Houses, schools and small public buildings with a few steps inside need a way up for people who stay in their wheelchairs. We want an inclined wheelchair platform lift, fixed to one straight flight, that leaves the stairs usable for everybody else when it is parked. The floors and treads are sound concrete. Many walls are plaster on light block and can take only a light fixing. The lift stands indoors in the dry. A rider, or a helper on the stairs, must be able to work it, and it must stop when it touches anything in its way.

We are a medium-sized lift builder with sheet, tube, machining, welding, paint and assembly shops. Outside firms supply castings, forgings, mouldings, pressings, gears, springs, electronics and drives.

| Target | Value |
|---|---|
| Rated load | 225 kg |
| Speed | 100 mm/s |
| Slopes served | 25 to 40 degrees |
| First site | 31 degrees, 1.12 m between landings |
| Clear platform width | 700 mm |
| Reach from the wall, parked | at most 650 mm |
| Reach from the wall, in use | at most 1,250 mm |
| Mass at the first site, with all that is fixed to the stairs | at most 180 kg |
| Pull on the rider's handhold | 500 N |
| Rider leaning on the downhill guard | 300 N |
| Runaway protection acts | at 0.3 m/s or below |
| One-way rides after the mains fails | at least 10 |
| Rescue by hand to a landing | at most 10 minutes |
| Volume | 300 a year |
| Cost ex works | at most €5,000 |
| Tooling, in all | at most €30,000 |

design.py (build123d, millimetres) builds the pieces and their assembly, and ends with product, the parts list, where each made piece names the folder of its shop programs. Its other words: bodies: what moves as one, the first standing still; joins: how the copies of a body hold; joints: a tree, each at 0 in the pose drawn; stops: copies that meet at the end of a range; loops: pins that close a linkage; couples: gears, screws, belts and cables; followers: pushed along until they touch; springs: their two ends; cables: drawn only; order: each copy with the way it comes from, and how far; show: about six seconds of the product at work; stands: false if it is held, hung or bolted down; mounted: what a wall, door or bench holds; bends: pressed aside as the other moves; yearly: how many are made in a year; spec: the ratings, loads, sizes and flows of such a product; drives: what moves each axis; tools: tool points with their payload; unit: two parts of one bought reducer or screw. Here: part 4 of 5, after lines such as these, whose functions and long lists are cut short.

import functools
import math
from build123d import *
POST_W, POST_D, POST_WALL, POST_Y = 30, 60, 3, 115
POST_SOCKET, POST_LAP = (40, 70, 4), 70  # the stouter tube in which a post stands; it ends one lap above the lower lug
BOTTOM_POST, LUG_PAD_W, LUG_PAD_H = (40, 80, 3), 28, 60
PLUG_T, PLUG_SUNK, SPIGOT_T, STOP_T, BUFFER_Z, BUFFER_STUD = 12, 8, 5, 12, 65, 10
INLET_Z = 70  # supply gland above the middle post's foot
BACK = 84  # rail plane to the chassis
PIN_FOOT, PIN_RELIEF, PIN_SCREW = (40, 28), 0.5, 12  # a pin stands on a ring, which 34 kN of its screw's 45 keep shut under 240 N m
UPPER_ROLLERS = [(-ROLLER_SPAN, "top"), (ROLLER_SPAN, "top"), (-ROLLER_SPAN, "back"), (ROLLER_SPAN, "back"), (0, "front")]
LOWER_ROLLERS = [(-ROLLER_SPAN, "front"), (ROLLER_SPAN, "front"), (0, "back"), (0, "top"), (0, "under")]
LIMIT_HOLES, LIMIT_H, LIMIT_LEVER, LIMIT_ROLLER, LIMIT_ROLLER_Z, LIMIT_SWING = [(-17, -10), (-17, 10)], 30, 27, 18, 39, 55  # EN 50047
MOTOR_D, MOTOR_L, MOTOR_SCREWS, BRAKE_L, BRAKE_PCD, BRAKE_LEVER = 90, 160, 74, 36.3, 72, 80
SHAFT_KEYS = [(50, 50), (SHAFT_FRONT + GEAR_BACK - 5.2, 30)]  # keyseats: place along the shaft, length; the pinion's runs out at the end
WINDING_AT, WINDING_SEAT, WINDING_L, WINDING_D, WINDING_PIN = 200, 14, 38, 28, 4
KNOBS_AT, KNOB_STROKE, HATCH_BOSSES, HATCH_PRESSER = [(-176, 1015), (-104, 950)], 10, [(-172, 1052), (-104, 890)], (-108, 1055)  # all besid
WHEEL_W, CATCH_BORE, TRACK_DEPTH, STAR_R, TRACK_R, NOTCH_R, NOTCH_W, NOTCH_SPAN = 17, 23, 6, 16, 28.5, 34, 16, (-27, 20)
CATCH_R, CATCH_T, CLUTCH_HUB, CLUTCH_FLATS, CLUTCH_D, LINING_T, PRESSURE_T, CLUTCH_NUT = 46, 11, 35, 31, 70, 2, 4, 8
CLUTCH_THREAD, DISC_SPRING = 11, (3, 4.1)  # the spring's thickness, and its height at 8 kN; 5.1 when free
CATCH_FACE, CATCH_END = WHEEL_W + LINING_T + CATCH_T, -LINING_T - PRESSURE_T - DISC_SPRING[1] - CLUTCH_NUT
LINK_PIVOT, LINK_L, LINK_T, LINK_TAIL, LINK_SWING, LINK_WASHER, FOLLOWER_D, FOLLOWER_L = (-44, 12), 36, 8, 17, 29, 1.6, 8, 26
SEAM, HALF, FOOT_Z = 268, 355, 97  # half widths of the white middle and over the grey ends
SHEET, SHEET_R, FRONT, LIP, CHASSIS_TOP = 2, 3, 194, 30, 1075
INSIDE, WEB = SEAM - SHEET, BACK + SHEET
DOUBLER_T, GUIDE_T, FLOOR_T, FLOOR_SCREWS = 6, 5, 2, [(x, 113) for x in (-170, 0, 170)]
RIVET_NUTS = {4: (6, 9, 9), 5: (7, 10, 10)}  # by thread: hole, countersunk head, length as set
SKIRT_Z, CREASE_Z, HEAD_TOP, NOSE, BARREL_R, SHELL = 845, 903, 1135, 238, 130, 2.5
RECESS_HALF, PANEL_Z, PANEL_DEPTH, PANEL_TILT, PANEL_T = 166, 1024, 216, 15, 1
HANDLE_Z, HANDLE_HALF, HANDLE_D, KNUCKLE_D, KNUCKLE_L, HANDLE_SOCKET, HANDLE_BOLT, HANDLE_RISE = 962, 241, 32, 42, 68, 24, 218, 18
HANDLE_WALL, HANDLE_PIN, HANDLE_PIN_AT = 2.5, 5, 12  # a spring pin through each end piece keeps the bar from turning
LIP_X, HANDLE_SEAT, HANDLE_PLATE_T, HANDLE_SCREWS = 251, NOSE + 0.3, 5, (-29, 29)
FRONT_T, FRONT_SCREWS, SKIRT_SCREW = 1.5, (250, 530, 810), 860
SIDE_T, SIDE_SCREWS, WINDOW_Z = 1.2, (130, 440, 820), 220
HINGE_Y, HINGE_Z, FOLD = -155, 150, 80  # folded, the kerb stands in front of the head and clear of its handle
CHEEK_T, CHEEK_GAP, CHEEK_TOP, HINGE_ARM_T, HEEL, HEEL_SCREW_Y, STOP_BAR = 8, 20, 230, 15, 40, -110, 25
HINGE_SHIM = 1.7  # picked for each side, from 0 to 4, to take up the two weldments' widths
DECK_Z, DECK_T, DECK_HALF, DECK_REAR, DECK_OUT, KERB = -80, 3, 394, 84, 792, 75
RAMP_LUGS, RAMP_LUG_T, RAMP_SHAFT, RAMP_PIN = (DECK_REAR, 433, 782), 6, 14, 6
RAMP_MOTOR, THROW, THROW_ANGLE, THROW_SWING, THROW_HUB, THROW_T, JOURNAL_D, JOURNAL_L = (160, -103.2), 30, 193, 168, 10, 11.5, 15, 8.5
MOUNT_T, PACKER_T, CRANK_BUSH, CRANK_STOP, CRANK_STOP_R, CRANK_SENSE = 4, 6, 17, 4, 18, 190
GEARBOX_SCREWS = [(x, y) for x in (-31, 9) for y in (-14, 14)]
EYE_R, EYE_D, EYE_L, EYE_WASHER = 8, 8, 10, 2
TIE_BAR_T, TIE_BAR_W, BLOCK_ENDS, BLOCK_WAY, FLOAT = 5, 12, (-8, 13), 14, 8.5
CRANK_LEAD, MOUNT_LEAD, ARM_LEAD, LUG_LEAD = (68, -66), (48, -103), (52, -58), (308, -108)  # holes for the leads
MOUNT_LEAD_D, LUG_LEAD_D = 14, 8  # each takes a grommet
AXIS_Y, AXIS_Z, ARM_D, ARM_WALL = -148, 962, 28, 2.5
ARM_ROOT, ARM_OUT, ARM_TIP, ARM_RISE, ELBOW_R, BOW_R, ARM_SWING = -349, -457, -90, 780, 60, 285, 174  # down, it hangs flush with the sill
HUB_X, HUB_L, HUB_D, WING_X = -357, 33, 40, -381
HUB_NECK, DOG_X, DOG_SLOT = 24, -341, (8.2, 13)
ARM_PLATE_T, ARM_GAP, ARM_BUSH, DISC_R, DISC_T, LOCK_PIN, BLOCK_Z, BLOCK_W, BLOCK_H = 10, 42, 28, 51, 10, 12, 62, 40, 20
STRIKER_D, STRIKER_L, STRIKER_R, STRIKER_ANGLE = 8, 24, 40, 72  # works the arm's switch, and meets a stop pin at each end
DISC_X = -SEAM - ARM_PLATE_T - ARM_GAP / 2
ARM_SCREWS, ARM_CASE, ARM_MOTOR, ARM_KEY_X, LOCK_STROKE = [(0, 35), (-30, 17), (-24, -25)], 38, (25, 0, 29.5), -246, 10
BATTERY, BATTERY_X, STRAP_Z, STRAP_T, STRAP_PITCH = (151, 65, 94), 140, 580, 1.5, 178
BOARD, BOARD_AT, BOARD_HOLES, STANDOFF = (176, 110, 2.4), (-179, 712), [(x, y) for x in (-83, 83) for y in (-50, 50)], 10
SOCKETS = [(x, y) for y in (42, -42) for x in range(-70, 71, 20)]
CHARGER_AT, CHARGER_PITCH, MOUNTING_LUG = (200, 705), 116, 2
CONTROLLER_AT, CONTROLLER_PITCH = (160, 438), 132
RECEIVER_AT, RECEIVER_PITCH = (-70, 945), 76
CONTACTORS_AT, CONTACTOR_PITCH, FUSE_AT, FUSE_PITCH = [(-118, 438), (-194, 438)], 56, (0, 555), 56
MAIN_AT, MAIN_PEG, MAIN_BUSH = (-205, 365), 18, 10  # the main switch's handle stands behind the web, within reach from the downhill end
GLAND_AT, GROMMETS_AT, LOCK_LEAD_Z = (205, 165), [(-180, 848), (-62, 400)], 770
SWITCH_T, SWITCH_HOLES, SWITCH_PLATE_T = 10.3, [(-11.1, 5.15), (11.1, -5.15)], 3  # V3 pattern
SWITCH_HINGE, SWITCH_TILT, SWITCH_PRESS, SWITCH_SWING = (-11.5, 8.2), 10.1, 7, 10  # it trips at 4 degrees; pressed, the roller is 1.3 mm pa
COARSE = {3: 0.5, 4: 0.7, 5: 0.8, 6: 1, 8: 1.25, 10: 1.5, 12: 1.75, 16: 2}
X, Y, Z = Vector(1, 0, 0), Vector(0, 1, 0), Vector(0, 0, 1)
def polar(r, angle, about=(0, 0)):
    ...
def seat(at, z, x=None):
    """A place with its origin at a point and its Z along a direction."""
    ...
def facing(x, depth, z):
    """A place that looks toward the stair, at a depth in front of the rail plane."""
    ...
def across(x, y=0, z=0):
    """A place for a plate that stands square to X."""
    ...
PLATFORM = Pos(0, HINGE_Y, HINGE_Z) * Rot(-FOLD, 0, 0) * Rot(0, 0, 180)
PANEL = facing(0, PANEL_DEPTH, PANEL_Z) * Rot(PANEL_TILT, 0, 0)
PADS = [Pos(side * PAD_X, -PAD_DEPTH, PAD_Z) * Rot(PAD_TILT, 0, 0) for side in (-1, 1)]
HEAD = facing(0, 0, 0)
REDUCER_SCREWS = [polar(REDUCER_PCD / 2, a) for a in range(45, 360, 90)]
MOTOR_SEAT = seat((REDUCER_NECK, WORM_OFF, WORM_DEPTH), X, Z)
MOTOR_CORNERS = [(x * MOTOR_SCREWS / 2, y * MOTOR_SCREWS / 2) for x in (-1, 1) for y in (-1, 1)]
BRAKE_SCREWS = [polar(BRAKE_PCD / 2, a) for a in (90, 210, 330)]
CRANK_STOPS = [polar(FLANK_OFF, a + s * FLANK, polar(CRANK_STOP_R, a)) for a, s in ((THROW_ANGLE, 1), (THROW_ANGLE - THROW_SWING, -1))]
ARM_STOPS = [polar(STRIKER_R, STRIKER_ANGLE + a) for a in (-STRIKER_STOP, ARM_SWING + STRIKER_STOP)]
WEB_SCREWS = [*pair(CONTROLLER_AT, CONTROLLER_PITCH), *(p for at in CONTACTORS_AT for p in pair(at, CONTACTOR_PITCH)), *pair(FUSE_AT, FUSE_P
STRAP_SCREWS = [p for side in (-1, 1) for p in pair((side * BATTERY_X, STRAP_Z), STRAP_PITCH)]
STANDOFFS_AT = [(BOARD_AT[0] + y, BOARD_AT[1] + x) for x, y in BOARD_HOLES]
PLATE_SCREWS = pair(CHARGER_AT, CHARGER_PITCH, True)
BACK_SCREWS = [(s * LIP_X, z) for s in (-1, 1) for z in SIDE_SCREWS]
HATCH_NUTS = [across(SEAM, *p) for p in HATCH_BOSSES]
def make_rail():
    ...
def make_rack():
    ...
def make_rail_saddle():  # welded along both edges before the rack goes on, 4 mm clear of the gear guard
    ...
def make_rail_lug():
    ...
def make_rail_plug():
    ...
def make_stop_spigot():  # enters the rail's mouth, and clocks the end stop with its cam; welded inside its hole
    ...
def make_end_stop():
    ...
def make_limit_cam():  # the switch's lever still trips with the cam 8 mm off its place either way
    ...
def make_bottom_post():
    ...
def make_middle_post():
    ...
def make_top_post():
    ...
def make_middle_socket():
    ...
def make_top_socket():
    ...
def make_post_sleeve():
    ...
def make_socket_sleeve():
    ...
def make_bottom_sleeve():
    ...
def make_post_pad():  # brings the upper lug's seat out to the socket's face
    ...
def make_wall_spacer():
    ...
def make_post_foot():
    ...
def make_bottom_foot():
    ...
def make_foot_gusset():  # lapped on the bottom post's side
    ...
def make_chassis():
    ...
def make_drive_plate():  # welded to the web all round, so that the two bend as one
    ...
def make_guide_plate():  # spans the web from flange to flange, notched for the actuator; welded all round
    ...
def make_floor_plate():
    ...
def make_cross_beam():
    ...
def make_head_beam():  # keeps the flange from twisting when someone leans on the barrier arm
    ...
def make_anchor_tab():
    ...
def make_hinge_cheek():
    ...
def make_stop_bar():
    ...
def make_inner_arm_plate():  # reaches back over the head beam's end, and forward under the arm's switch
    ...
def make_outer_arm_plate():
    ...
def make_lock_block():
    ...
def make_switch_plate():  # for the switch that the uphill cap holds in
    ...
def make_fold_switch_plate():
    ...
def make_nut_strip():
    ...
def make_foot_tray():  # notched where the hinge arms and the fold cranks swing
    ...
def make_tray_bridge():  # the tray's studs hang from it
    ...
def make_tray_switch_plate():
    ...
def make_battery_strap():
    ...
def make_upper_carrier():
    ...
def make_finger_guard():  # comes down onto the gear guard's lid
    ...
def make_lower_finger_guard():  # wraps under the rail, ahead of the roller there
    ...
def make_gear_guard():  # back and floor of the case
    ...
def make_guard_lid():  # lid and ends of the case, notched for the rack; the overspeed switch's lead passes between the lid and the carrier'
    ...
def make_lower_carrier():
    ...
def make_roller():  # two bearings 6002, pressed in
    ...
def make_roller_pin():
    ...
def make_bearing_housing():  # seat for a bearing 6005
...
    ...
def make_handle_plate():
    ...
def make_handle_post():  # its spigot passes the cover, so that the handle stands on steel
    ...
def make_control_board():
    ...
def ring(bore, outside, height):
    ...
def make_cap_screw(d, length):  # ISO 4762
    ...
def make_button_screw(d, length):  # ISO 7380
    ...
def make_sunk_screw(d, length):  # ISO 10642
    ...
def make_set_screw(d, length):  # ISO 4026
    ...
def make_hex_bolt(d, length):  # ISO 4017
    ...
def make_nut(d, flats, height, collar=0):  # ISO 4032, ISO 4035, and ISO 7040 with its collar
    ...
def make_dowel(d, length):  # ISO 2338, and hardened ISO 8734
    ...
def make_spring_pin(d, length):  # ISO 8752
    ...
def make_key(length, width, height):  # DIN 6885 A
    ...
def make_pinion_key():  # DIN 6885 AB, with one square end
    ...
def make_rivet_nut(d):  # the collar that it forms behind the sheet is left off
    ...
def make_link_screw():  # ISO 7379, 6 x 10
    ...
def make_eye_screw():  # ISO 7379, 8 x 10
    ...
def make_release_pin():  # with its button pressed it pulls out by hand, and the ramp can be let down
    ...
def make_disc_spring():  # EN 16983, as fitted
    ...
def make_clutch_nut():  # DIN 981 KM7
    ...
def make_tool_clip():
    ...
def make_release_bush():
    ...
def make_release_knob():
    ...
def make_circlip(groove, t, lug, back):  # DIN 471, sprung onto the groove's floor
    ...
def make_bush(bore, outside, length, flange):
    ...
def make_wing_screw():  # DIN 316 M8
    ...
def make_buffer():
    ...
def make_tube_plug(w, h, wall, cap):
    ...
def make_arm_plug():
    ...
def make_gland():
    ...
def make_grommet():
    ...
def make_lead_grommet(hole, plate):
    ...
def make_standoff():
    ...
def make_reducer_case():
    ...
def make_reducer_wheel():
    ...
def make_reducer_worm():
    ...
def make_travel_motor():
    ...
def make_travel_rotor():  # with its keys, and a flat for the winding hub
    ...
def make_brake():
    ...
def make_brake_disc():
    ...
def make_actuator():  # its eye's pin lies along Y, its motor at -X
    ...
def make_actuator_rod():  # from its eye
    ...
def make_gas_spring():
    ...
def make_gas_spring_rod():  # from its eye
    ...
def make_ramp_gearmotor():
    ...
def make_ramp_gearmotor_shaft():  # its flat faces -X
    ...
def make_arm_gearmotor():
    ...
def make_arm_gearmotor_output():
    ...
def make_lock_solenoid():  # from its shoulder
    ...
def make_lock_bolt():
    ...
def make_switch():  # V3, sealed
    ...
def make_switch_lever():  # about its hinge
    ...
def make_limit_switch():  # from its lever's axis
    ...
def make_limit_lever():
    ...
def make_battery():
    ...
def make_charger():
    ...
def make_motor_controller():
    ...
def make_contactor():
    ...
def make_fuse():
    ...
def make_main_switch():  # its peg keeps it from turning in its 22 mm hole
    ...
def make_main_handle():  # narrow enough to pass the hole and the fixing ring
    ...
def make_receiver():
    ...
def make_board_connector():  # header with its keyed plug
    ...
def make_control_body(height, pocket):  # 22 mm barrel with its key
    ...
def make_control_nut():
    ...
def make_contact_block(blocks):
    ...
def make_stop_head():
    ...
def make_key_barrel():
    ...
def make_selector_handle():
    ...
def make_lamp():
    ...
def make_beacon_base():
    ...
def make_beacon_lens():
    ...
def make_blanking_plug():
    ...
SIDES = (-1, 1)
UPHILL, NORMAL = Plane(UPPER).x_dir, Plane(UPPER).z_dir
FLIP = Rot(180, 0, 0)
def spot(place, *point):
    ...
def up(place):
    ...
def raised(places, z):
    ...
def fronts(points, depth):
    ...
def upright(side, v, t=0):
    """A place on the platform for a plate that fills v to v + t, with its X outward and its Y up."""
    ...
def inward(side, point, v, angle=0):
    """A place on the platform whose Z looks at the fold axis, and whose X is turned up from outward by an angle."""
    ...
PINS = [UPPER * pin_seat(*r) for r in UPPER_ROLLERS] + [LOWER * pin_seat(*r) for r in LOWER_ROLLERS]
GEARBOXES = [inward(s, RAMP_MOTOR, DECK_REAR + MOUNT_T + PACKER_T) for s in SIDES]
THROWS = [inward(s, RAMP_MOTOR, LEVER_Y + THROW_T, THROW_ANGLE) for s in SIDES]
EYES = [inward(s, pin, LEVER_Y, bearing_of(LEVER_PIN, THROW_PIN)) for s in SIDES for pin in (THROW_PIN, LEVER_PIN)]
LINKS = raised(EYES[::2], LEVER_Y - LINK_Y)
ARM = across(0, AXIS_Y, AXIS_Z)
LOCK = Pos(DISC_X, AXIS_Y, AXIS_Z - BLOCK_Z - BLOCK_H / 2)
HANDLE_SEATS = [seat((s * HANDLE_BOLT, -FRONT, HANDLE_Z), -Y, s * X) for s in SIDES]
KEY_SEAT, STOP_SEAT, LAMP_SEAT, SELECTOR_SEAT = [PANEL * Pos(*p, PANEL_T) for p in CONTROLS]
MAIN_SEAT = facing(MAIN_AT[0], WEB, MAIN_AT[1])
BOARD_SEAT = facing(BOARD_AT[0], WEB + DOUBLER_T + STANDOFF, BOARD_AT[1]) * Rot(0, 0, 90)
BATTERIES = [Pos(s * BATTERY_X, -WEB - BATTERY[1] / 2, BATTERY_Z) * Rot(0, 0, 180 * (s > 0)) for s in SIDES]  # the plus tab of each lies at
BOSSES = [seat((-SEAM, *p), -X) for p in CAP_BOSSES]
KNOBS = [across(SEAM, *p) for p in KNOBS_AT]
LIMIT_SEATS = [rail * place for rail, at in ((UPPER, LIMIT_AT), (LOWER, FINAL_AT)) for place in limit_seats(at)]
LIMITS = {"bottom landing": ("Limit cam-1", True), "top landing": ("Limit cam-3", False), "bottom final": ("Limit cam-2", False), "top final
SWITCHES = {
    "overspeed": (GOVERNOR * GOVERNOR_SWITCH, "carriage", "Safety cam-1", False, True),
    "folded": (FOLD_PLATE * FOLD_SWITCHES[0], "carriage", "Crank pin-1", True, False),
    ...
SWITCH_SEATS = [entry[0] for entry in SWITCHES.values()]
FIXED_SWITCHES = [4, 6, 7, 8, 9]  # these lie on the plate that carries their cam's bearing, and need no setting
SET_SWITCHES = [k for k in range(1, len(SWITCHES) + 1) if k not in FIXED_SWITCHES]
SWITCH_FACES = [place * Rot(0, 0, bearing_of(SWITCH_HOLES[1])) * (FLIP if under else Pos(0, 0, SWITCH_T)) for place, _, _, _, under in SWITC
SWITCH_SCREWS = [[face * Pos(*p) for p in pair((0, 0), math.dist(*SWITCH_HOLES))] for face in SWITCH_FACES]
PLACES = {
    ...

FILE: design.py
    "Crank bush": raised(GEARBOXES, PACKER_T + MOUNT_T),
    "Crank stop": [inward(s, (RAMP_MOTOR[0] + x, RAMP_MOTOR[1] + z), DECK_REAR) for s in SIDES for x, z in CRANK_STOPS],
    "Ramp crank": THROWS,
    "Crank screw": [throw * seat((-9, 0, THROW_T / 2), -X) for throw in THROWS],
    "Eye washer": [eye * Pos(0, 0, z) for eye in EYES[::2] for z in (0, EYE_L - EYE_WASHER)],
    "Eye screw": EYES[::2],
    "Release pin": EYES[1::2],
    "Ramp link": LINKS,
    "Link block": LINKS,
    "Link spring": [link * across(BLOCK_ENDS[1]) for link in LINKS],
    # Barrier arm
    "Barrier arm": [facing(0, -AXIS_Y, AXIS_Z)],
    "Arm plug": [across(ARM_TIP, AXIS_Y, AXIS_Z + ARM_RISE)],
    "Arm hub": [seat((HUB_X, AXIS_Y, AXIS_Z), -X, -Y)],
    "Wing screw": [Pos(WING_X, AXIS_Y, AXIS_Z + HUB_D / 2)],
    "Arm shaft": [ARM],
    "Dog pin": [facing(DOG_X, -AXIS_Y, AXIS_Z)],
    "Arm key": [ARM * seat((0, 4, ARM_KEY_X), Y, Z)],
    "Arm bush": [seat((DISC_X + s * ARM_GAP / 2, AXIS_Y, AXIS_Z), -s * X) for s in SIDES],
    "Lock hub": raised([ARM], DISC_X),
    "Lock disc": raised([ARM], DISC_X - DISC_T / 2),
    "Striker": [ARM * Pos(*polar(STRIKER_R, STRIKER_ANGLE), DISC_X - DISC_T / 2)],
    "Arm stop": [ARM * Pos(*p, -SEAM - STRIKER_L) for p in ARM_STOPS],
    "Lock hub pin": [facing(DISC_X + LOCK_PIN, -AXIS_Y, AXIS_Z)],
    "Lock solenoid": [LOCK],
    "Lock bolt": [LOCK],
    "Arm gearmotor": raised([ARM], -INSIDE),
    "Arm gearmotor output": [ARM * Pos(0, 0, -INSIDE) * Rot(0, 0, 90)],
    "Arm gearmotor screw": [ARM * Pos(*p, ARM_CASE - INSIDE) for p in ARM_SCREWS],
    # Covers and controls
    "Head cover": [HEAD],
    "Arm cap": [seat((-SEAM, 0, 0), -X, -Y)],
    "Plain cap": [across(SEAM)],
    "Cap boss": [*BOSSES, across(SEAM, *HATCH_PRESSER)],
    "Hatch boss": HATCH_NUTS,
    "Hatch screw": raised(HATCH_NUTS, HALF - SEAM),
    "Cap screw": [boss * Pos(0, 0, -SHEET) * FLIP for boss in BOSSES],
    "Front cover": [facing(0, FRONT, 0)],
    "Lower side cover": [Pos()],
    "Upper side cover": [Pos()],
    "Cover screw": [*fronts([(s * LIP_X, z) for s in SIDES for z in FRONT_SCREWS], FRONT + FRONT_T), *(seat((x, SIDE_T - BACK, z), Y) for x, z in BACK_SCREWS), *fronts([(s * LIP_X, SKIRT_SCREW) for s in SIDES], FRONT + SHELL)],
    "Handle plate": HANDLE_SEATS,
    "Handle plate screw": [place * Pos(LIP_X - HANDLE_BOLT, z, HANDLE_PLATE_T) for place in HANDLE_SEATS for z in HANDLE_SCREWS],
    "Handle post": raised(HANDLE_SEATS, HANDLE_PLATE_T),
    "Handle bar": [across(0, -HANDLE_SEAT - HANDLE_RISE, HANDLE_Z)],
    "Handle end": [seat((s * (HANDLE_HALF - KNUCKLE_L), -HANDLE_SEAT - HANDLE_RISE, HANDLE_Z), s * X, -Y) for s in SIDES],
    "Handle pin": [Pos(s * (HANDLE_HALF - KNUCKLE_L + HANDLE_PIN_AT), -HANDLE_SEAT - HANDLE_RISE, HANDLE_Z) for s in SIDES],
    "Handle screw": raised(HANDLE_SEATS, HANDLE_SEAT - FRONT + HANDLE_RISE + KNUCKLE_D / 2 - 14),
    "Control panel": [PANEL],
    "Key switch": [KEY_SEAT],
    "Key switch barrel": [KEY_SEAT],
    "Key switch contacts": [KEY_SEAT],
    "Stop button": [STOP_SEAT],
    "Stop button head": [STOP_SEAT],
    "Stop button contacts": [STOP_SEAT],
    "Selector switch": [SELECTOR_SEAT],
    "Selector switch handle": [SELECTOR_SEAT],
    "Selector switch contacts": [SELECTOR_SEAT],
    "Signal lamp": [LAMP_SEAT],
    "Beacon": PADS[1:],
    "Beacon lens": PADS[1:],
    "Blanking plug": PADS[:1],
    "Panel nut": raised([KEY_SEAT, STOP_SEAT, LAMP_SEAT, SELECTOR_SEAT], -PANEL_T - SHELL) + raised(PADS, -SHELL) + raised([MAIN_SEAT], -SHEET),
    # Electrics
    "Battery": BATTERIES,
    "Battery strap": [Pos(s * BATTERY_X, -WEB, STRAP_Z) * Rot(0, 0, 180) for s in SIDES],
    "Charger": [facing(CHARGER_AT[0], WEB + DOUBLER_T, CHARGER_AT[1]) * Rot(0, 0, 90)],
    "Motor controller": fronts([CONTROLLER_AT], WEB),
    "Contactor": fronts(CONTACTORS_AT, WEB),
    "Receiver": fronts([RECEIVER_AT], WEB),
    "Fuse": [facing(FUSE_AT[0], WEB, FUSE_AT[1]) * Rot(0, 0, 90)],
    "Main switch": [MAIN_SEAT],
    "Main switch handle": [MAIN_SEAT],
    "Charger screw": fronts(PLATE_SCREWS, WEB + DOUBLER_T + MOUNTING_LUG),
    "Mounting screw": [*fronts(STRAP_SCREWS, WEB + STRAP_T), *fronts(WEB_SCREWS, WEB + MOUNTING_LUG)],
    "Standoff": fronts(STANDOFFS_AT, WEB + DOUBLER_T),
    "Control board": [BOARD_SEAT],
    "Board screw": [BOARD_SEAT * Pos(*p, BOARD[2]) for p in BOARD_HOLES],
    "Board connector": [BOARD_SEAT * Pos(x, y, BOARD[2]) * Rot(0, 0, 180 * (y < 0)) for x, y in SOCKETS],
    "Gland nut": [*fronts([GLAND_AT], WEB), *(knob * Pos(0, 0, -SHEET) * FLIP for knob in KNOBS)],
    "Grommet": [*fronts(GROMMETS_AT, WEB), seat((-INSIDE, AXIS_Y, LOCK_LEAD_Z), X)],
    "Mount grommet": [upright(s, DECK_REAR, MOUNT_T) * Pos(MOUNT_LEAD) for s in SIDES],
    "Lug grommet": [upright(s, v, RAMP_LUG_T) * Pos(LUG_LEAD) for s in SIDES for v in RAMP_LUGS[:2]],
    "Microswitch": SWITCH_SEATS,
    "Microswitch lever": [place * Pos(*SWITCH_HINGE, SWITCH_T / 2) * Rot(0, 0, SWITCH_TILT - SWITCH_PRESS * pressed) for place, _, _, pressed, _ in SWITCHES.values()],
    "Switch screw": [place for k in FIXED_SWITCHES for place in SWITCH_SCREWS[k - 1]],
    "Slot screw": [place for k in SET_SWITCHES for place in SWITCH_SCREWS[k - 1]],
    "Nut strip": [SWITCH_FACES[k - 1] * Pos(0, 0, -SWITCH_T - SWITCH_PLATE_T) * FLIP for k in SET_SWITCHES],
    "Limit switch": LIMIT_SEATS,
    "Limit switch lever": [place * Rot(0, 0, LIMIT_SWING * pressed) for place, (_, pressed) in zip(LIMIT_SEATS, LIMITS.values())],
    "Limit switch screw": [place * Pos(*p, LIMIT_H - 7) for place in LIMIT_SEATS for p in LIMIT_HOLES],
}


def placed(name, piece):
    return [place * piece for place in PLACES[name]]


if __name__ == "__main__":
    assembly = Compound(
        children=[
            *placed("Rail", make_rail()),  # Rail
            *placed("Rack", make_rack()),  # Rack
            *placed("Rail saddle", make_rail_saddle()),  # Rail saddle
            *placed("Rail lug", make_rail_lug()),  # Rail lug
            *placed("Post washer", ring(13, 24, 2.5)),  # Post washer
            *placed("Bottom post bolt", make_hex_bolt(12, 100)),  # Bottom post bolt
            *placed("Post bolt", make_hex_bolt(12, 90)),  # Post bolt
            *placed("Rail plug", make_rail_plug()),  # Rail plug
            *placed("End stop", make_end_stop()),  # End stop
            *placed("Stop spigot", make_stop_spigot()),  # Stop spigot
            *placed("Limit cam", make_limit_cam()),  # Limit cam
            *placed("End stop bolt", make_hex_bolt(12, 30)),  # End stop bolt
            *placed("Buffer", make_buffer()),  # Buffer
            *placed("Bottom post", make_bottom_post()),  # Bottom post
            *placed("Middle post", make_middle_post()),  # Middle post
            *placed("Top post", make_top_post()),  # Top post
            *placed("Middle socket", make_middle_socket()),  # Middle socket
            *placed("Top socket", make_top_socket()),  # Top socket
            *placed("Bottom sleeve", make_bottom_sleeve()),  # Bottom sleeve
            *placed("Post sleeve", make_post_sleeve()),  # Post sleeve
            *placed("Socket sleeve", make_socket_sleeve()),  # Socket sleeve
            *placed("Post pad", make_post_pad()),  # Post pad
            *placed("Bottom foot", make_bottom_foot()),  # Bottom foot
            *placed("Foot gusset", make_foot_gusset()),  # Foot gusset
            *placed("Post foot", make_post_foot()),  # Post foot
            *placed("Bottom post plug", make_tube_plug(*BOTTOM_POST, 5)),  # Bottom post plug
            *placed("Post plug", make_tube_plug(POST_W, POST_D, POST_WALL, 5)),  # Post plug
            *placed("Wall spacer", make_wall_spacer()),  # Wall spacer
            *placed("Cable gland", make_gland()),  # Cable gland
            *placed("Chassis", make_chassis()),  # Chassis
            *placed("Drive plate", make_drive_plate()),  # Drive plate
            *placed("Guide plate", make_guide_plate()),  # Guide plate
            *placed("Floor plate", make_floor_plate()),  # Floor plate
            *placed("Cover nut", make_rivet_nut(5)),  # Cover nut
            *placed("Mounting nut", make_rivet_nut(4)),  # Mounting nut
            *placed("Floor screw", make_button_screw(5, 12)),  # Floor screw
            *placed("Cross beam", make_cross_beam()),  # Cross beam
            *placed("Head beam", make_head_beam()),  # Head beam
            *placed("Anchor tab", make_anchor_tab()),  # Anchor tab
            *placed("Hinge cheek", make_hinge_cheek()),  # Hinge cheek
            *placed("Stop bar", make_stop_bar()),  # Stop bar
            *placed("Heel screw", make_set_screw(12, 60)),  # Heel screw
            *placed("Heel nut", make_nut(12, 18, 10.8)),  # Heel nut
            *placed("Inner arm plate", make_inner_arm_plate()),  # Inner arm plate
            *placed("Outer arm plate", make_outer_arm_plate()),  # Outer arm plate
            *placed("Lock block", make_lock_block()),  # Lock block
            *placed("Switch plate", make_switch_plate()),  # Switch plate
            *placed("Fold switch plate", make_fold_switch_plate()),  # Fold switch plate
            *placed("Tray bridge", make_tray_bridge()),  # Tray bridge
            *placed("Tray switch plate", make_tray_switch_plate()),  # Tray switch plate
            *placed("Foot tray", make_foot_tray()),  # Foot tray
            *placed("Upper carrier", make_upper_carrier()),  # Upper carrier
            *placed("Lower carrier", make_lower_carrier()),  # Lower carrier
            *placed("Carrier pivot", make_dowel(16, 26)),  # Carrier pivot
            *placed("Carrier bolt", make_hex_bolt(12, 35)),  # Carrier bolt
            *placed("Carrier washer", ring(13, 24, 2.5)),  # Carrier washer
            *placed("Carrier nut", make_nut(12, 18, 10.8, 3.6)),  # Carrier nut
            *placed("Roller pin", make_roller_pin()),  # Roller pin
            *placed("Roller pin screw", make_sunk_screw(PIN_SCREW, 25)),  # Roller pin screw
            *placed("Roller", make_roller()),  # Roller
            *placed("Roller bearing inner ring", ring(15, 20.4, 9)),  # Roller bearing inner ring
            *placed("Roller bearing outer ring", ring(20.6, 32, 9)),  # Roller bearing outer ring
            *placed("Roller spacer", ring(15.1, 20, 2)),  # Roller spacer
            *placed("Roller circlip", make_circlip(14.3, 1, 3.6, 2.2)),  # Roller circlip
            *placed("Finger guard", make_finger_guard()),  # Finger guard
            *placed("Lower finger guard", make_lower_finger_guard()),  # Lower finger guard
            *placed("Finger guard screw", make_button_screw(3, 10)),  # Finger guard screw
            *placed("Bearing housing", make_bearing_housing()),  # Bearing housing
            *placed("Shaft bearing inner ring", ring(25, 32, 12)),  # Shaft bearing inner ring
            *placed("Shaft bearing outer ring", ring(32.2, 47, 12)),  # Shaft bearing outer ring
            *placed("Drive shaft", make_drive_shaft()),  # Drive shaft
            *placed("Reducer key", make_key(SHAFT_KEYS[0][1], 8, 7)),  # Reducer key
            *placed("Pinion key", make_pinion_key()),  # Pinion key
            *placed("Pinion", make_pinion()),  # Pinion
            *placed("End washer", make_end_washer()),  # End washer
            *placed("End screw", make_sunk_screw(8, 20)),  # End screw
            *placed("Reducer case", make_reducer_case()),  # Reducer case
            *placed("Reducer wheel", make_reducer_wheel()),  # Reducer wheel

            *placed("Reducer worm", make_reducer_worm()),  # Reducer worm
            *placed("Reducer screw", make_cap_screw(8, 25)),  # Reducer screw
            *placed("Travel motor", make_travel_motor()),  # Travel motor
            *placed("Travel motor rotor", make_travel_rotor()),  # Travel motor rotor
            *placed("Motor screw", make_cap_screw(6, 20)),  # Motor screw
            *placed("Brake", make_brake()),  # Brake
            *placed("Brake disc", make_brake_disc()),  # Brake disc
            *placed("Brake screw", make_cap_screw(4, 45)),  # Brake screw
            *placed("Winding hub", make_winding_hub()),  # Winding hub
            *placed("Winding hub screw", make_set_screw(5, 8)),  # Winding hub screw
            *placed("Gear guard", make_gear_guard()),  # Gear guard
            *placed("Guard lid", make_guard_lid()),  # Guard lid
            *placed("Lid screw", make_button_screw(4, 8)),  # Lid screw
            *placed("Guard screw", make_button_screw(3, 10)),  # Guard screw
            *placed("Winding crank", make_winding_crank()),  # Winding crank
            *placed("Winding pin", make_spring_pin(WINDING_PIN, 20)),  # Winding pin
            *placed("Tool clip", make_tool_clip()),  # Tool clip
            *placed("Clip screw", make_button_screw(4, 12)),  # Clip screw
            *placed("Release bush", make_release_bush()),  # Release bush
            *placed("Release knob", make_release_knob()),  # Release knob
            *placed("Governor axle", make_governor_axle()),  # Governor axle
            *placed("Governor stay", make_governor_stay()),  # Governor stay
            *placed("Jack screw", make_hex_bolt(10, 35)),  # Jack screw
            *placed("Jack nut", make_nut(10, 16, 8.4)),  # Jack nut
            *placed("Governor wheel", make_governor_wheel()),  # Governor wheel
            *placed("Catch disc", make_catch_disc()),  # Catch disc
            *placed("Clutch lining", ring(CLUTCH_HUB + 0.2, CLUTCH_D, LINING_T)),  # Clutch lining
            *placed("Pressure ring", make_pressure_ring()),  # Pressure ring
            *placed("Disc spring", make_disc_spring()),  # Disc spring
            *placed("Clutch nut", make_clutch_nut()),  # Clutch nut
            *placed("Governor star", make_governor_star()),  # Governor star
            *placed("Star screw", make_sunk_screw(4, 10)),  # Star screw
            *placed("Governor bush", make_bush(20, CATCH_BORE, 21.5, 30)),  # Governor bush
            *placed("Governor circlip", make_circlip(19, 1.2, 4, 2.6)),  # Governor circlip
            *placed("Safety cam", make_safety_cam()),  # Safety cam
            *placed("Link washer", ring(6.4, 12, LINK_WASHER)),  # Link washer
            *placed("Link screw", make_link_screw()),  # Link screw
            *placed("Governor link", make_governor_link()),  # Governor link
            *placed("Follower", make_dowel(FOLLOWER_D, FOLLOWER_L)),  # Follower
            *placed("Governor bracket", make_governor_bracket()),  # Governor bracket
            *placed("Leaf spacer", make_leaf_spacer()),  # Leaf spacer
            *placed("Centring leaf", make_centring_leaf()),  # Centring leaf
            *placed("Leaf screw", make_button_screw(3, 8)),  # Leaf screw
            *placed("Hinge arm", make_hinge_arm()),  # Hinge arm
            *placed("Hinge bush", make_bush(16, 18, 12, 24)),  # Hinge bush
            *placed("Hinge shim", ring(16.2, 22, HINGE_SHIM)),  # Hinge shim
            *placed("Hinge pin", make_hinge_pin()),  # Hinge pin
            *placed("Hinge circlip", make_circlip(15.2, 1, 3.7, 2.2)),  # Hinge circlip
            *placed("Fold crank", make_fold_crank()),  # Fold crank
            *placed("Crank boss", make_crank_boss()),  # Crank boss
            *placed("Anchor pin", make_anchor_pin()),  # Anchor pin
            *placed("Crank pin", make_crank_pin()),  # Crank pin
            *placed("Fold circlip", make_circlip(9.6, 1, 3.3, 1.8)),  # Fold circlip
            *placed("Crank washer", ring(10.5, 20, 2)),  # Crank washer
            *placed("Fold actuator", make_actuator()),  # Fold actuator
            *placed("Fold actuator rod", make_actuator_rod()),  # Fold actuator rod
            *placed("Gas spring", make_gas_spring()),  # Gas spring
            *placed("Gas spring rod", make_gas_spring_rod()),  # Gas spring rod
            *placed("Rear beam", make_rear_beam()),  # Rear beam
            *placed("Front beam", make_front_beam()),  # Front beam
            *placed("Main arm", make_main_arm()),  # Main arm
            *placed("Joist", make_joist()),  # Joist
            *placed("Edge tube", make_edge_tube()),  # Edge tube
            *placed("Rear lug", make_rear_lug()),  # Rear lug
            *placed("Middle lug", make_middle_lug()),  # Middle lug
            *placed("Front lug", make_front_lug()),  # Front lug
            *placed("Upper motor mount", make_upper_motor_mount()),  # Upper motor mount
            *placed("Lower motor mount", make_lower_motor_mount()),  # Lower motor mount
            *placed("Mount packer", make_mount_packer()),  # Mount packer
            *placed("Stud plate", make_stud_plate()),  # Stud plate
            *placed("Pan switch plate", make_pan_switch_plate()),  # Pan switch plate
            *placed("Deck", make_deck()),  # Deck
            *placed("Deck nut", make_rivet_nut(4)),  # Deck nut
            *placed("Deck screw", make_sunk_screw(4, 12)),  # Deck screw
            *placed("Deck mat", make_deck_mat()),  # Deck mat
            *placed("Sill", make_sill()),  # Sill
            *placed("Sill screw", make_button_screw(4, 8)),  # Sill screw
            *placed("Underpan", make_underpan()),  # Underpan
            *placed("Pan stud", make_pan_stud()),  # Pan stud
            *placed("Pan cam", make_pan_cam()),  # Pan cam
            *placed("Pan spring", make_pan_spring()),  # Pan spring
            *placed("Pan washer", ring(6.4, 12, 1.6)),  # Pan washer
            *placed("Pan screw", make_button_screw(6, 12)),  # Pan screw
            *placed("Ramp", make_ramp()),  # Ramp
            *placed("Ramp mat", make_ramp_mat()),  # Ramp mat
            *placed("Ramp shaft", make_ramp_shaft()),  # Ramp shaft
            *placed("Ramp pin", make_spring_pin(RAMP_PIN, 22)),  # Ramp pin
            *placed("Ramp bush", make_bush(14, 16, 6, 22)),  # Ramp bush
            *placed("Ramp lever", make_ramp_lever()),  # Ramp lever
            *placed("Lever pin", make_spring_pin(RAMP_PIN, 28)),  # Lever pin
            *placed("Ramp gearmotor", make_ramp_gearmotor()),  # Ramp gearmotor
            *placed("Ramp gearmotor shaft", make_ramp_gearmotor_shaft()),  # Ramp gearmotor shaft
            *placed("Gearmotor screw", make_sunk_screw(4, 16)),  # Gearmotor screw
            *placed("Crank bush", make_bush(15, 17, 9, 23)),  # Crank bush
            *placed("Crank stop", make_spring_pin(CRANK_STOP, 20)),  # Crank stop
            *placed("Ramp crank", make_ramp_crank()),  # Ramp crank
            *placed("Crank screw", make_set_screw(4, 6)),  # Crank screw
            *placed("Eye washer", ring(8.4, 24, EYE_WASHER)),  # Eye washer
            *placed("Eye screw", make_eye_screw()),  # Eye screw
            *placed("Release pin", make_release_pin()),  # Release pin
            *placed("Ramp link", make_ramp_link()),  # Ramp link
            *placed("Link block", make_link_block()),  # Link block
            *placed("Link spring", make_link_spring()),  # Link spring
            *placed("Barrier arm", make_barrier_arm()),  # Barrier arm
            *placed("Arm plug", make_arm_plug()),  # Arm plug
            *placed("Arm hub", make_arm_hub()),  # Arm hub
            *placed("Wing screw", make_wing_screw()),  # Wing screw
            *placed("Arm shaft", make_arm_shaft()),  # Arm shaft
            *placed("Dog pin", make_spring_pin(8, 40)),  # Dog pin
            *placed("Arm key", make_key(25, 5, 5)),  # Arm key
            *placed("Arm bush", make_bush(25, 28, 11.5, 35)),  # Arm bush
            *placed("Lock hub", make_lock_hub()),  # Lock hub
            *placed("Lock disc", make_lock_disc()),  # Lock disc
            *placed("Striker", make_dowel(STRIKER_D, STRIKER_L)),  # Striker
            *placed("Arm stop", make_dowel(STRIKER_D, STRIKER_L)),  # Arm stop
            *placed("Lock hub pin", make_spring_pin(8, 40)),  # Lock hub pin
            *placed("Lock solenoid", make_lock_solenoid()),  # Lock solenoid
            *placed("Lock bolt", make_lock_bolt()),  # Lock bolt
            *placed("Arm gearmotor", make_arm_gearmotor()),  # Arm gearmotor
            *placed("Arm gearmotor output", make_arm_gearmotor_output()),  # Arm gearmotor output
            *placed("Arm gearmotor screw", make_cap_screw(6, 50)),  # Arm gearmotor screw
            *placed("Head cover", make_head_cover()),  # Head cover
            *placed("Arm cap", make_arm_cap()),  # Arm cap
            *placed("Plain cap", make_plain_cap()),  # Plain cap
            *placed("Cap boss", make_cap_boss()),  # Cap boss
            *placed("Hatch boss", make_hatch_boss()),  # Hatch boss
            *placed("Hatch screw", make_cap_screw(5, 100)),  # Hatch screw
            *placed("Cap screw", make_button_screw(5, 16)),  # Cap screw
            *placed("Front cover", make_front_cover()),  # Front cover
            *placed("Lower side cover", make_lower_side_cover()),  # Lower side cover
            *placed("Upper side cover", make_upper_side_cover()),  # Upper side cover
            *placed("Cover screw", make_button_screw(5, 12)),  # Cover screw
            *placed("Handle plate", make_handle_plate()),  # Handle plate
            *placed("Handle plate screw", make_button_screw(5, 16)),  # Handle plate screw
            *placed("Handle post", make_handle_post()),  # Handle post
            *placed("Handle bar", make_handle_bar()),  # Handle bar
            *placed("Handle end", make_handle_end()),  # Handle end
            *placed("Handle pin", make_spring_pin(HANDLE_PIN, 40)),  # Handle pin
            *placed("Handle screw", make_cap_screw(8, 40)),  # Handle screw
            *placed("Control panel", make_control_panel()),  # Control panel
            *placed("Key switch", make_control_body(9, 19.3)),  # Key switch
            *placed("Key switch barrel", make_key_barrel()),  # Key switch barrel
            *placed("Key switch contacts", make_contact_block(1)),  # Key switch contacts
            *placed("Stop button", make_control_body(11, 18.3)),  # Stop button
            *placed("Stop button head", make_stop_head()),  # Stop button head
            *placed("Stop button contacts", make_contact_block(2)),  # Stop button contacts
            *placed("Selector switch", make_control_body(9, 23.3)),  # Selector switch
            *placed("Selector switch handle", make_selector_handle()),  # Selector switch handle
            *placed("Selector switch contacts", make_contact_block(2)),  # Selector switch contacts
            *placed("Signal lamp", make_lamp()),  # Signal lamp
            *placed("Beacon", make_beacon_base()),  # Beacon
            *placed("Beacon lens", make_beacon_lens()),  # Beacon lens
            *placed("Blanking plug", make_blanking_plug()),  # Blanking plug
            *placed("Panel nut", make_control_nut()),  # Panel nut
            *placed("Battery", make_battery()),  # Battery
            *placed("Battery strap", make_battery_strap()),  # Battery strap
            *placed("Charger", make_charger()),  # Charger
            *placed("Motor controller", make_motor_controller()),  # Motor controller
            *placed("Contactor", make_contactor()),  # Contactor
            *placed("Receiver", make_receiver()),  # Receiver
            *placed("Fuse", make_fuse()),  # Fuse
            *placed("Main switch", make_main_switch()),  # Main switch
            *placed("Main switch handle", make_main_handle()),  # Main switch handle
            *placed("Charger screw", make_button_screw(4, 8)),  # Charger screw
            *placed("Mounting screw", make_button_screw(4, 12)),  # Mounting screw
            *placed("Standoff", make_standoff()),  # Standoff
            *placed("Control board", make_control_board()),  # Control board
            *placed("Board screw", make_button_screw(3, 6)),  # Board screw
            *placed("Board connector", make_board_connector()),  # Board connector
            *placed("Gland nut", make_nut(12, 18, 5)),  # Gland nut
            *placed("Grommet", make_grommet()),  # Grommet
            *placed("Mount grommet", make_lead_grommet(MOUNT_LEAD_D, MOUNT_T)),  # Mount grommet
            *placed("Lug grommet", make_lead_grommet(LUG_LEAD_D, RAMP_LUG_T)),  # Lug grommet
            *placed("Microswitch", make_switch()),  # Microswitch
            *placed("Microswitch lever", make_switch_lever()),  # Microswitch lever
            *placed("Switch screw", make_button_screw(3, 14)),  # Switch screw
            *placed("Slot screw", make_button_screw(3, 20)),  # Slot screw
            *placed("Nut strip", make_nut_strip()),  # Nut strip
            *placed("Limit switch", make_limit_switch()),  # Limit switch
            *placed("Limit switch lever", make_limit_lever()),  # Limit switch lever
            *placed("Limit switch screw", make_cap_screw(4, 30)),  # Limit switch screw
        ]
    )


# ---------------------------------------------------------------- Product


def copies(*names):
    """The copies of some pieces; "Roller-3" is one copy, and "Roller-3:5" the third to the fifth."""
    found = []
    for name in names:
        piece, _, numbers = name.partition("-")
        first, _, last = (numbers or f"1:{len(PLACES[piece])}").partition(":")
        found += [f"{piece}-{k}" for k in range(int(first), int(last or first) + 1)]
    return found


def place_of(copy):
    piece, _, number = copy.partition("-")
    return PLACES[piece][int(number or 1) - 1]


def made(material, finish, *names, **more):
    return {name: {"folder": name.lower().replace(" ", "_"), "material": material, "finish": finish, **more} for name in names}


def standard(size, *names, **more):
    return {name: {"bought": size, **more} for name in names}


def unit(title, parts, **more):
    """A bought unit; each part with its material, finish, grams and threads."""
    return {name: {"bought": title, "material": material, "finish": finish, "grams": grams, **({"threads": threads} if threads else {}), **more} for name, (material, finish, grams, *threads) in parts.items()}


def thread(male, d, place, depth, pitch=None):
    return {"male": male, "d": d, "pitch": pitch or COARSE[d], "from": place.position, "to": spot(place, 0, 0, -depth)}


def one(name, title, *sizes, **more):
    return unit(title, {name: sizes}, **more)


def joins(how, *groups):
    """Each group is what is joined, and the one piece or the as many pieces that it is joined to."""
    return [[a, b, how] for these, those in groups for a, b in zip(copies(these), copies(those) * len(copies(these)))]


def joint(name, kind, on, place, limits=None, way=1, **more):
    """A joint about or along the Z of a place; it moves the body of the same name."""
    return {"name": name, "type": kind, "on": on, "moves": name, "at": place.position, "axis": up(place) * way, **({"range": limits} if limits else {}), **more}


def put(name, way, travel=60):
    return [{"put": [copy], "from": way, "travel": travel} for copy in ([name] if name[0] == "@" else copies(name))]


def axial(*names, way=1, travel=40):
    """Each copy goes in along its own Z."""
    return [step for copy in copies(*names) for step in put(copy, up(place_of(copy)) * way, travel)]


def together(names, way=None, travel=60):
    return [{"put": copies(*names), **({"from": way, "travel": travel} if way else {})}]


def along(name, *path):
    return [{"put": [name] if name[0] == "@" else copies(name), "path": list(path)}]


def group(name, first, *steps):
    return [{"group": name, "steps": together([first] if isinstance(first, str) else first) + [step for some in steps for step in some]}]


def switch(k, way=None):
    """Steps that screw on the k-th microswitch."""
    screws, *strip = switch_fixings(k)
    behind = [step for name in strip for step in (put(name, way, 30) if way else axial(name, travel=8))]
    return together([f"Microswitch-{k}", f"Microswitch lever-{k}"], way or up(SWITCH_FACES[k - 1]), 15) + behind + axial(screws, travel=22 if strip else 16)


def switch_fixings(k):
    """The screws of the k-th microswitch, and its nut strip if it has one."""
    if k in FIXED_SWITCHES:
        n = FIXED_SWITCHES.index(k) + 1
        return [f"Switch screw-{2 * n - 1}:{2 * n}"]
    n = SET_SWITCHES.index(k) + 1
    return [f"Slot screw-{2 * n - 1}:{2 * n}", f"Nut strip-{n}"]


def limit_switch(k):
    """Steps that screw on the k-th limit switch; off its cam, the lever stands clear of the screws."""
    at_rest = {"aside": {f"Limit switch lever-{k}": Plane(LIMIT_SEATS[k - 1]).x_dir * LIMIT_LEVER}} if list(LIMITS.values())[k - 1][1] else {}
    return together([f"Limit switch-{k}", f"Limit switch lever-{k}"], NORMAL) + [{**step, **at_rest} for step in axial(f"Limit switch screw-{2 * k - 1}:{2 * k}")]


def roller(k):
    """Steps that build the k-th roller on its pin, and screw the pin to its carrier."""
    rings = lambda n: [f"Roller bearing inner ring-{n}", f"Roller bearing outer ring-{n}"]
    way = up(PINS[k - 1])
    aside = group(f"roller {k}", f"Roller-{k}", together(rings(2 * k - 1), -way, 20), axial(f"Roller spacer-{k}", travel=15), together(rings(2 * k), way, 20), put(f"Roller pin-{k}", -way, 40), axial(f"Roller circlip-{k}", travel=10))
    fit = along(f"@roller {k}", way * 10, Y * 100) if (UPPER_ROLLERS + LOWER_ROLLERS)[k - 1][1] == "back" else put(f"@roller {k}", way, 90)
    return aside, fit + axial(f"Roller pin screw-{k}")


S235, S355, ZINC, BLACK, DARK, GREY, WHITE = "mild steel S235", "structural steel S355", "zinc steel", "#17181c paint", "#2c2a2a paint", "#857f7a paint", "#f4f1f4 paint"
PATCH = " with locking patch"
BARREL_THREAD = thread(True, 22, Pos(0, 0, -0.5), 13.5, 1.5)
OUT, TOP = Plane(PLATFORM).y_dir, up(PLATFORM)
ROLLER_NUMBERS, RAMP_NAMES, RELEASES = range(1, len(PINS) + 1), ("upper ramp", "lower ramp"), ("brake release", "fold release")
UNFOLDED, THROW_DOWN = {"platform": FOLD}, 159  # the crank's angle at which a ramp's tip meets a level floor
STUD_PARTS = ("Pan stud", "Pan cam", "Pan washer", "Pan screw")

PIECES = {
    **made(S355, BLACK, "Rail", "Rack", "Rail saddle", "End stop", "Bottom post", "Middle post", "Top post", "Top socket", "Post sleeve", "Socket sleeve", "Bottom sleeve"),
    **made(S355, BLACK, "Middle socket", threads=[thread(False, 12, seat((-POST_SOCKET[0] / 2, 0, INLET_Z), -X), POST_SOCKET[2], 1.5)]),
    **made(S235, BLACK, "Rail lug", "Rail plug", "Stop spigot", "Limit cam", "Post pad", "Bottom foot", "Foot gusset", "Post foot", "Wall spacer"),
    **made(S355, DARK, "Chassis", "Drive plate", "Guide plate", "Cross beam"),
    **made(S235, DARK, "Head beam", "Anchor tab", "Hinge cheek", "Inner arm plate", "Outer arm plate", "Lock block", "Switch plate"),
    **made(S235, DARK, "Stop bar", threads=[thread(False, 12, seat((0, STOP_BAR / 2, 16), Y), STOP_BAR)]),
    **made(S355, DARK, "Hinge arm", "Rear beam", "Front beam", "Main arm"),
    **made(S235, DARK, "Fold crank", "Crank boss", "Joist", "Edge tube", "Rear lug", "Middle lug", "Front lug", "Lower motor mount", "Upper motor mount", "Mount packer", "Stud plate", "Pan switch plate"),
    **made(S355, ZINC, "Upper carrier", "Lower carrier", "Governor axle", "Governor stay", "Governor link", "Ramp lever", "Ramp crank", "Ramp link", "Link block", "Lock hub", "Lock disc"),
    **made(S235, ZINC, "Battery strap", "End washer", "Governor bracket", "Leaf spacer", "Handle plate", "Handle post", "Winding hub", "Winding crank", "Nut strip"),
    **made("steel C45", ZINC, "Roller", "Roller pin", "Hinge pin", "Crank pin", "Anchor pin", "Arm shaft"),
    **made("alloy steel 42CrMo4", ZINC, "Ramp shaft"),
    **made("steel C45", "blackened steel", "Drive shaft", "Safety cam", "Pressure ring"),
    **made("alloy steel 42CrMo4", "blackened steel", "Catch disc", threads=[thread(True, CLUTCH_HUB, Pos(0, 0, CATCH_END + CLUTCH_THREAD), CLUTCH_THREAD, 1.5)]),
    **made("case-hardening steel 16MnCr5", "blackened steel", "Pinion", "Governor wheel"),
    **made("spring steel", "blackened steel", "Centring leaf", flexible=True),
    **made("stainless steel 304", "stainless steel", "Pan spring", "Link spring"),
    **made("aluminium 5052-H32", "#8d8a8c paint", "Control panel"),
    **made("acetal (POM)", "#e8e4d8 plastic", "Governor star"),
    **made("aluminium 6061-T6", "aluminium", "Bearing housing", "Pan stud", "Pan cam"),
    **made("aluminium 6061-T6", BLACK, "Handle bar", "Handle end"),
    **made(S355, GREY, "Barrier arm", "Arm hub"),
    **made("aluminium 6061-T6", "#b9b5b4 paint", "Deck"),
    **made("aluminium 5052-H32", "#b9b5b4 paint", "Sill"),
    **made("aluminium 5052-H32", "#4a4240 paint", "Ramp"),
    **made("aluminium 5052-H32", DARK, "Gear guard", "Guard lid", "Finger guard", "Lower finger guard", "Floor plate", "Fold switch plate", "Foot tray", "Tray bridge", "Tray switch plate"),
    **made("aluminium 5052-H32", WHITE, "Front cover"),
    **made("aluminium 5052-H32", GREY, "Lower side cover", "Upper side cover"),
    **made("rubber NBR", "#2a2a2c rubber", "Deck mat", "Ramp mat"),
    **made("ABS", "#f4f1f4 plastic", "Head cover"),
    **made("ABS", "#857f7a plastic", "Arm cap", "Plain cap", "Cap boss", "Hatch boss"),
    **made("ABS", "#bdb5b0 plastic", "Underpan"),
    **made("FR4", "#1f6b3a plastic", "Control board"),
    **standard("ISO4017 M12x90" + PATCH, "Post bolt", finish="blackened steel"),
    **standard("ISO4017 M12x100" + PATCH, "Bottom post bolt", finish="blackened steel"),
    **standard("ISO7089 M12", "Post washer", finish="blackened steel"),
    **standard("ISO4017 M12x30" + PATCH, "End stop bolt", finish="blackened steel"),
    **standard("ISO4017 M12x35", "Carrier bolt"),
    **standard("ISO7089 M12", "Carrier washer"),
    **standard("ISO7040 M12", "Carrier nut"),
    **standard("ISO4026 M12x60", "Heel screw"),
    **standard("ISO4032 M12", "Heel nut"),
    **standard("ISO2338 16x26", "Carrier pivot"),
    **standard("ISO2338 8x24", "Striker", "Arm stop"),
    **standard("ISO4017 M10x35", "Jack screw"),
    **standard("ISO4032 M10", "Jack nut"),
    **standard("ISO10642 M12x25" + PATCH, "Roller pin screw"),
    **standard("ISO10642 M8x20" + PATCH, "End screw"),
    **standard("ISO10642 M4x12", "Deck screw"),
    **standard("ISO10642 M4x10" + PATCH, "Star screw"),
    **standard("ISO10642 M4x16" + PATCH, "Gearmotor screw"),
    **standard("ISO4762 M8x25" + PATCH, "Reducer screw"),
    **standard("ISO4762 M8x40", "Handle screw", finish="blackened steel"),
    **standard("ISO4762 M6x20" + PATCH, "Motor screw"),
    **standard("ISO4762 M6x50" + PATCH, "Arm gearmotor screw"),
    **standard("ISO4762 M4x45" + PATCH, "Brake screw"),
    **standard("ISO4762 M4x30" + PATCH, "Limit switch screw"),
    **standard("ISO4762 M5x100", "Hatch screw"),
    **standard("ISO4026 M5x8" + PATCH, "Winding hub screw"),
    **standard("ISO4026 M4x6" + PATCH, "Crank screw"),
    **standard("ISO7380 M3x6", "Board screw"),
    **standard("ISO7380 M3x8" + PATCH, "Leaf screw"),
    **standard("ISO7380 M3x14" + PATCH, "Switch screw"),
    **standard("ISO7380 M3x20" + PATCH, "Slot screw"),
    **standard("ISO7380 M4x8", "Charger screw", "Sill screw"),
    **standard("ISO7380 M4x8" + PATCH, "Lid screw"),
    **standard("ISO7380 M4x12", "Mounting screw", "Clip screw"),
    **standard("ISO7380 M3x10" + PATCH, "Guard screw", "Finger guard screw"),
    **standard("ISO7380 M5x12", "Cover screw", "Floor screw"),
    **standard("ISO7380 M5x16", "Handle plate screw", "Cap screw"),
    **standard("ISO7380 M6x12" + PATCH, "Pan screw"),
    **standard("ISO7089 M10", "Crank washer"),
    **standard("ISO7089 M6", "Pan washer", "Link washer"),
    **standard("BEARING 6002", "Roller bearing inner ring", "Roller bearing outer ring"),
    **standard("BEARING 6005", "Shaft bearing inner ring", "Shaft bearing outer ring"),
    **standard("GLAND M12", "Cable gland"),
    **one("Gland nut", "gland locknut M12 x 1.5", "PA6", "grey plastic", 1, thread(False, 12, Pos(0, 0, 5), 5, 1.5)),
    **one("Cover nut", "blind rivet nut M5, countersunk head, sheet 1.5-4, steel", "steel", ZINC, 1.8, thread(False, 5, Pos(0, 0, 5 - RIVET_NUTS[5][2]), 5)),
    **{name: entry for name in ("Mounting nut", "Deck nut") for entry in one(name, "blind rivet nut M4, countersunk head, sheet 1.5-3.5, steel", "steel", ZINC, 1.2, thread(False, 4, Pos(0, 0, 4 - RIVET_NUTS[4][2]), 4)).values()},
    **one("Link screw", "shoulder screw 6 x 10, M5, ISO 7379, 12.9" + PATCH, "alloy steel 12.9", "blackened steel", 5.9, thread(True, 5, Pos(0, 0, -2.4), 7.1)),
    **one("Eye screw", "shoulder screw 8 x 10, M6, ISO 7379, 12.9" + PATCH, "alloy steel 12.9", "blackened steel", 11, thread(True, 6, Pos(0, 0, -2.5), 8.5)),
    **one("Release pin", "quick-release ball lock pin 8 x 18 with a push button, stainless", "stainless steel", "stainless steel", 18),
    **one("Eye washer", "large washer ISO 7093, 8.4 x 24 x 2", "steel", ZINC, 6.2),
    **one("Hinge shim", "shim rings DIN 988 16 x 22, picked to suit", "steel", "steel", 2.3),
    **one("Clutch lining", "friction lining ring for a torque limiter, 70 x 35.2 x 2", "phenolic laminate", "#5a4632 plastic", 11),
    **one("Disc spring", "disc spring EN 16983, 70 x 35.5 x 3, 5.1 free", "spring steel", "blackened steel", 67),
    **one("Clutch nut", "locknut KM7, M35 x 1.5, DIN 981" + PATCH, "steel", "steel", 62, thread(False, CLUTCH_HUB, Pos(0, 0, CLUTCH_NUT), CLUTCH_NUT, 1.5)),
    **one("Tool clip", "spring tool clip for 10 mm", "spring steel", ZINC, 1.7, flexible=True),
    **one("Follower", "hardened dowel pin 8 m6 x 26, steel, ISO 8734", "hardened steel, 60 HRC", "steel", 10.2),
    **one("Roller circlip", "shaft circlip DIN 471 15 x 1, groove 14.3 x 1.1", "spring steel", "blackened steel", 0.7, flexible=True),
    **one("Roller spacer", "steel spacer ring 15 x 20 x 2", "steel", "steel", 2),
    **one("Governor circlip", "shaft circlip DIN 471 20 x 1.2, groove 19 x 1.3", "spring steel", "blackened steel", 1.3, flexible=True),
    **one("Hinge circlip", "shaft circlip DIN 471 16 x 1, groove 15.2 x 1.1", "spring steel", "blackened steel", 0.7, flexible=True),
    **one("Fold circlip", "shaft circlip DIN 471 10 x 1, groove 9.6 x 1.1", "spring steel", "blackened steel", 0.3, flexible=True),
    **one("Reducer key", "parallel key DIN6885 A 8 x 7 x 50, steel C45", "steel C45", "steel", 21),
    **one("Pinion key", "parallel key DIN6885 AB 8 x 7 x 20, steel C45", "steel C45", "steel", 8.4),
    **one("Arm key", "parallel key DIN6885 A 5 x 5 x 25, steel C45", "steel C45", "steel", 5),
    **one("Ramp pin", "slotted spring pin ISO 8752 6 x 22, heavy duty", "spring steel", "blackened steel", 3),
    **one("Lever pin", "slotted spring pin ISO 8752 6 x 28, heavy duty", "spring steel", "blackened steel", 3.8),
    **one("Crank stop", "slotted spring pin ISO 8752 4 x 20, heavy duty", "spring steel", "blackened steel", 1.2),
    **one("Winding pin", "slotted spring pin ISO 8752 4 x 20, heavy duty", "spring steel", "blackened steel", 1.2),
    **one("Lock hub pin", "slotted spring pin ISO 8752 8 x 40, heavy duty", "spring steel", "blackened steel", 9),
    **one("Dog pin", "slotted spring pin ISO 8752 8 x 40, heavy duty", "spring steel", "blackened steel", 9),
    **one("Handle pin", "slotted spring pin ISO 8752 5 x 40, heavy duty", "spring steel", "blackened steel", 3.8),
    **one("Hinge bush", "flanged composite bush 16 x 18 x 12, flange 24", "steel", "steel", 6.4),
    **one("Governor bush", "flanged composite bush 20 x 23 x 21.5, flange 30", "steel", "steel", 20),
    **one("Arm bush", "flanged composite bush 25 x 28 x 11.5, flange 35", "steel", "steel", 14),
    **one("Ramp bush", "flanged composite bush 14 x 16 x 6, flange 22", "steel", "steel", 3.5),
    **one("Crank bush", "flanged composite bush 15 x 17 x 9, flange 23", "steel", "steel", 4.9),
    **one("Wing screw", "wing screw M8 x 25, DIN 316, zinc steel", "steel", ZINC, 28, thread(True, 8, Pos(), 25)),
    **one("Buffer", "rubber buffer 30 x 30, stud M8 x 10", "rubber", "black rubber", 42, thread(True, 8, Pos(), BUFFER_STUD)),
    **one("Post plug", "ribbed tube end plug 60 x 30 x 3", "HDPE", "black plastic", 12),
    **one("Bottom post plug", "ribbed tube end plug 80 x 40 x 3", "HDPE", "black plastic", 20),
    **one("Arm plug", "ribbed end plug for round tube 28 x 2.5", "HDPE", "#857f7a plastic", 3),
    **one("Grommet", "rubber grommet for a 20 mm hole, 20 x 15, 2 mm panel", "rubber", "black rubber", 2, flexible=True),
    **one("Mount grommet", "rubber grommet for a 14 mm hole, 14 x 11, 4 mm panel", "rubber", "black rubber", 0.6, flexible=True),
    **one("Lug grommet", "rubber grommet for an 8 mm hole, 8 x 5, 6 mm panel", "rubber", "black rubber", 0.4, flexible=True),
    **one("Standoff", "brass hexagon standoff M3 x 10, stud 6", "brass", "brass", 2, thread(True, 3, Pos(), 6), thread(False, 3, Pos(0, 0, STANDOFF), 7)),
    **unit("spring-return pull knob for a release wire, with no latch, bush M12 x 1.5, stroke 10", {"Release bush": ("brass", "chrome", 32, thread(True, 12, Pos(), 8, 1.5)), "Release knob": ("PA6", "#c8202c plastic", 14)}),
    **unit(
        "worm reducer size 63, 100:1, self-locking, 130 N m, hollow output 25, hollow input 14",
        {
            "Reducer case": ("aluminium", "#3f5f8f paint", 3600, *(thread(False, 8, seat((*p, 0), -Z), 14) for p in REDUCER_SCREWS), *(thread(False, 6, MOTOR_SEAT * Pos(*p), 14) for p in MOTOR_CORNERS)),
            "Reducer wheel": ("bronze", "steel", 2100),
            "Reducer worm": ("steel", "steel", 500),
        },
    ),
    **unit("permanent-magnet DC motor 24 V, 500 W, 26 A, 2400 rpm, two shaft ends 14", {"Travel motor": ("steel", "black paint", 3400, *(thread(False, 4, Pos(*p, MOTOR_L), 11) for p in BRAKE_SCREWS)), "Travel motor rotor": ("steel", "steel", 1800)}),
    **unit("spring-applied brake 4 N m, 24 V, 20 W, bore 14, 87 x 36.3, with hand release", {"Brake": ("steel", ZINC, 800), "Brake disc": ("steel", "steel", 90)}),
    **unit("screw actuator 24 V 2 A, 3000 N, 5 mm/s, stroke 100, self-locking, with end switches and a Bowden hand release", {"Fold actuator": ("aluminium", "aluminium", 1344), "Fold actuator rod": ("stainless steel", "chrome", 476)}),
    **unit("gas spring 1000 N, 14/28, stroke 100, 338 between its eyes", {"Gas spring": ("steel", "black paint", 244), "Gas spring rod": ("steel", "chrome", 238)}),
    **unit("worm gear motor 24 V 1 A, 10 rpm, 3.5 N m, self-locking, shaft 8 x 22", {"Ramp gearmotor": ("zinc", ZINC, 390, *(thread(False, 4, Pos(*p), 8) for p in GEARBOX_SCREWS)), "Ramp gearmotor shaft": ("steel", "steel", 19)}),
    **unit("worm gear motor 24 V 40 W 4 rpm, 20 N m, slip clutch, hollow shaft 14", {"Arm gearmotor": ("aluminium", "aluminium", 1350), "Arm gearmotor output": ("steel", "steel", 90)}),
    **unit("solenoid bolt 24 V 12 W, spring-locked, stroke 10, with a positive-opening contact, M16 nose", {"Lock solenoid": ("steel", ZINC, 380, thread(True, 16, Pos(0, 0, BLOCK_H), BLOCK_H)), "Lock bolt": ("stainless steel", "stainless steel", 35)}),
    **unit("sealed V3 microswitch with a 25 mm roller lever and a lead, positive opening, 5 A", {"Microswitch": ("PBT", "black plastic", 6.1), "Microswitch lever": ("stainless steel", "stainless steel", 0.8)}),
    **unit("enclosed limit switch EN 50047 with a roller lever, positive opening, 1 NC 1 NO, 24 V 3 A", {"Limit switch": ("PA6", "#c8202c plastic", 70), "Limit switch lever": ("PA6", "black plastic", 10)}),
    **unit("key switch for a 22 mm hole, off and on, 24 V 3 A", {"Key switch": ("PA6", "chrome", 12, BARREL_THREAD), "Key switch barrel": ("brass", "chrome", 20), "Key switch contacts": ("PA6", "grey plastic", 20)}),
    **unit("latching emergency stop button for a 22 mm hole, head 30, 2 NC, 24 V 3 A", {"Stop button": ("PA6", "black plastic", 14, BARREL_THREAD), "Stop button head": ("PA6", "#c8202c plastic", 9), "Stop button contacts": ("PA6", "grey plastic", 28)}),
    **unit("hold-to-run selector switch for a 22 mm hole, sprung to the middle, 2 NO, 24 V 3 A", {"Selector switch": ("PA6", "chrome", 12, BARREL_THREAD), "Selector switch handle": ("PA6", "black plastic", 6), "Selector switch contacts": ("PA6", "grey plastic", 28)}),
    **one("Signal lamp", "signal lamp 22 mm, LED, 24 V AC/DC, green, screw terminals", "PC", "#19d48c plastic", 20, BARREL_THREAD),
    **unit("flashing beacon lamp, LED, 24 V 3 W, 22 mm stud", {"Beacon": ("ABS", "#c8202c plastic", 60, BARREL_THREAD), "Beacon lens": ("PC", "#f2dc1e plastic", 20)}),
    **one("Blanking plug", "blanking plug 22 mm", "PA6", "#857f7a plastic", 8, BARREL_THREAD),
    **one("Panel nut", "fixing ring M22 x 1.5", "PA6", "grey plastic", 2, thread(False, 22, Pos(), 5, 1.5)),
    **one("Battery", "sealed lead battery 12 V 9 Ah, 151 x 65 x 94", "lead", "#303236 plastic", 2600),
    **one("Charger", "enclosed battery charger 24 V AC to 27.6 V 2 A, fused", "aluminium", "aluminium", 300),
    **one("Motor controller", "reversing DC motor controller 24 V 45 A, with ramps and current limit", "aluminium", "black paint", 450),
    **one("Contactor", "DC contactor 80 A with a mirror contact, coil 24 V 5 W", "PA6", "black plastic", 250),
    **one("Fuse", "fuse holder with 30 A fuse", "PA6", "black plastic", 30),
    **unit("battery isolator for a 22 mm hole, rotary, on and off, 24 V DC 100 A", {"Main switch": ("PA6", "black plastic", 85, thread(True, 22, Pos(0, 0, -0.5), MAIN_BUSH - 0.5, 1.5)), "Main switch handle": ("PA6", "#c8202c plastic", 5)}),
    **one("Receiver", "radio receiver 868 MHz, 24 V, serial output, paired with two keyed hold-to-run landing stations", "ABS", "grey plastic", 40),
    **one("Board connector", "pluggable terminal block 3.81 mm, 4 ways, 8 A, header and keyed plug", "PA6", "#3c9a58 plastic", 5),
}
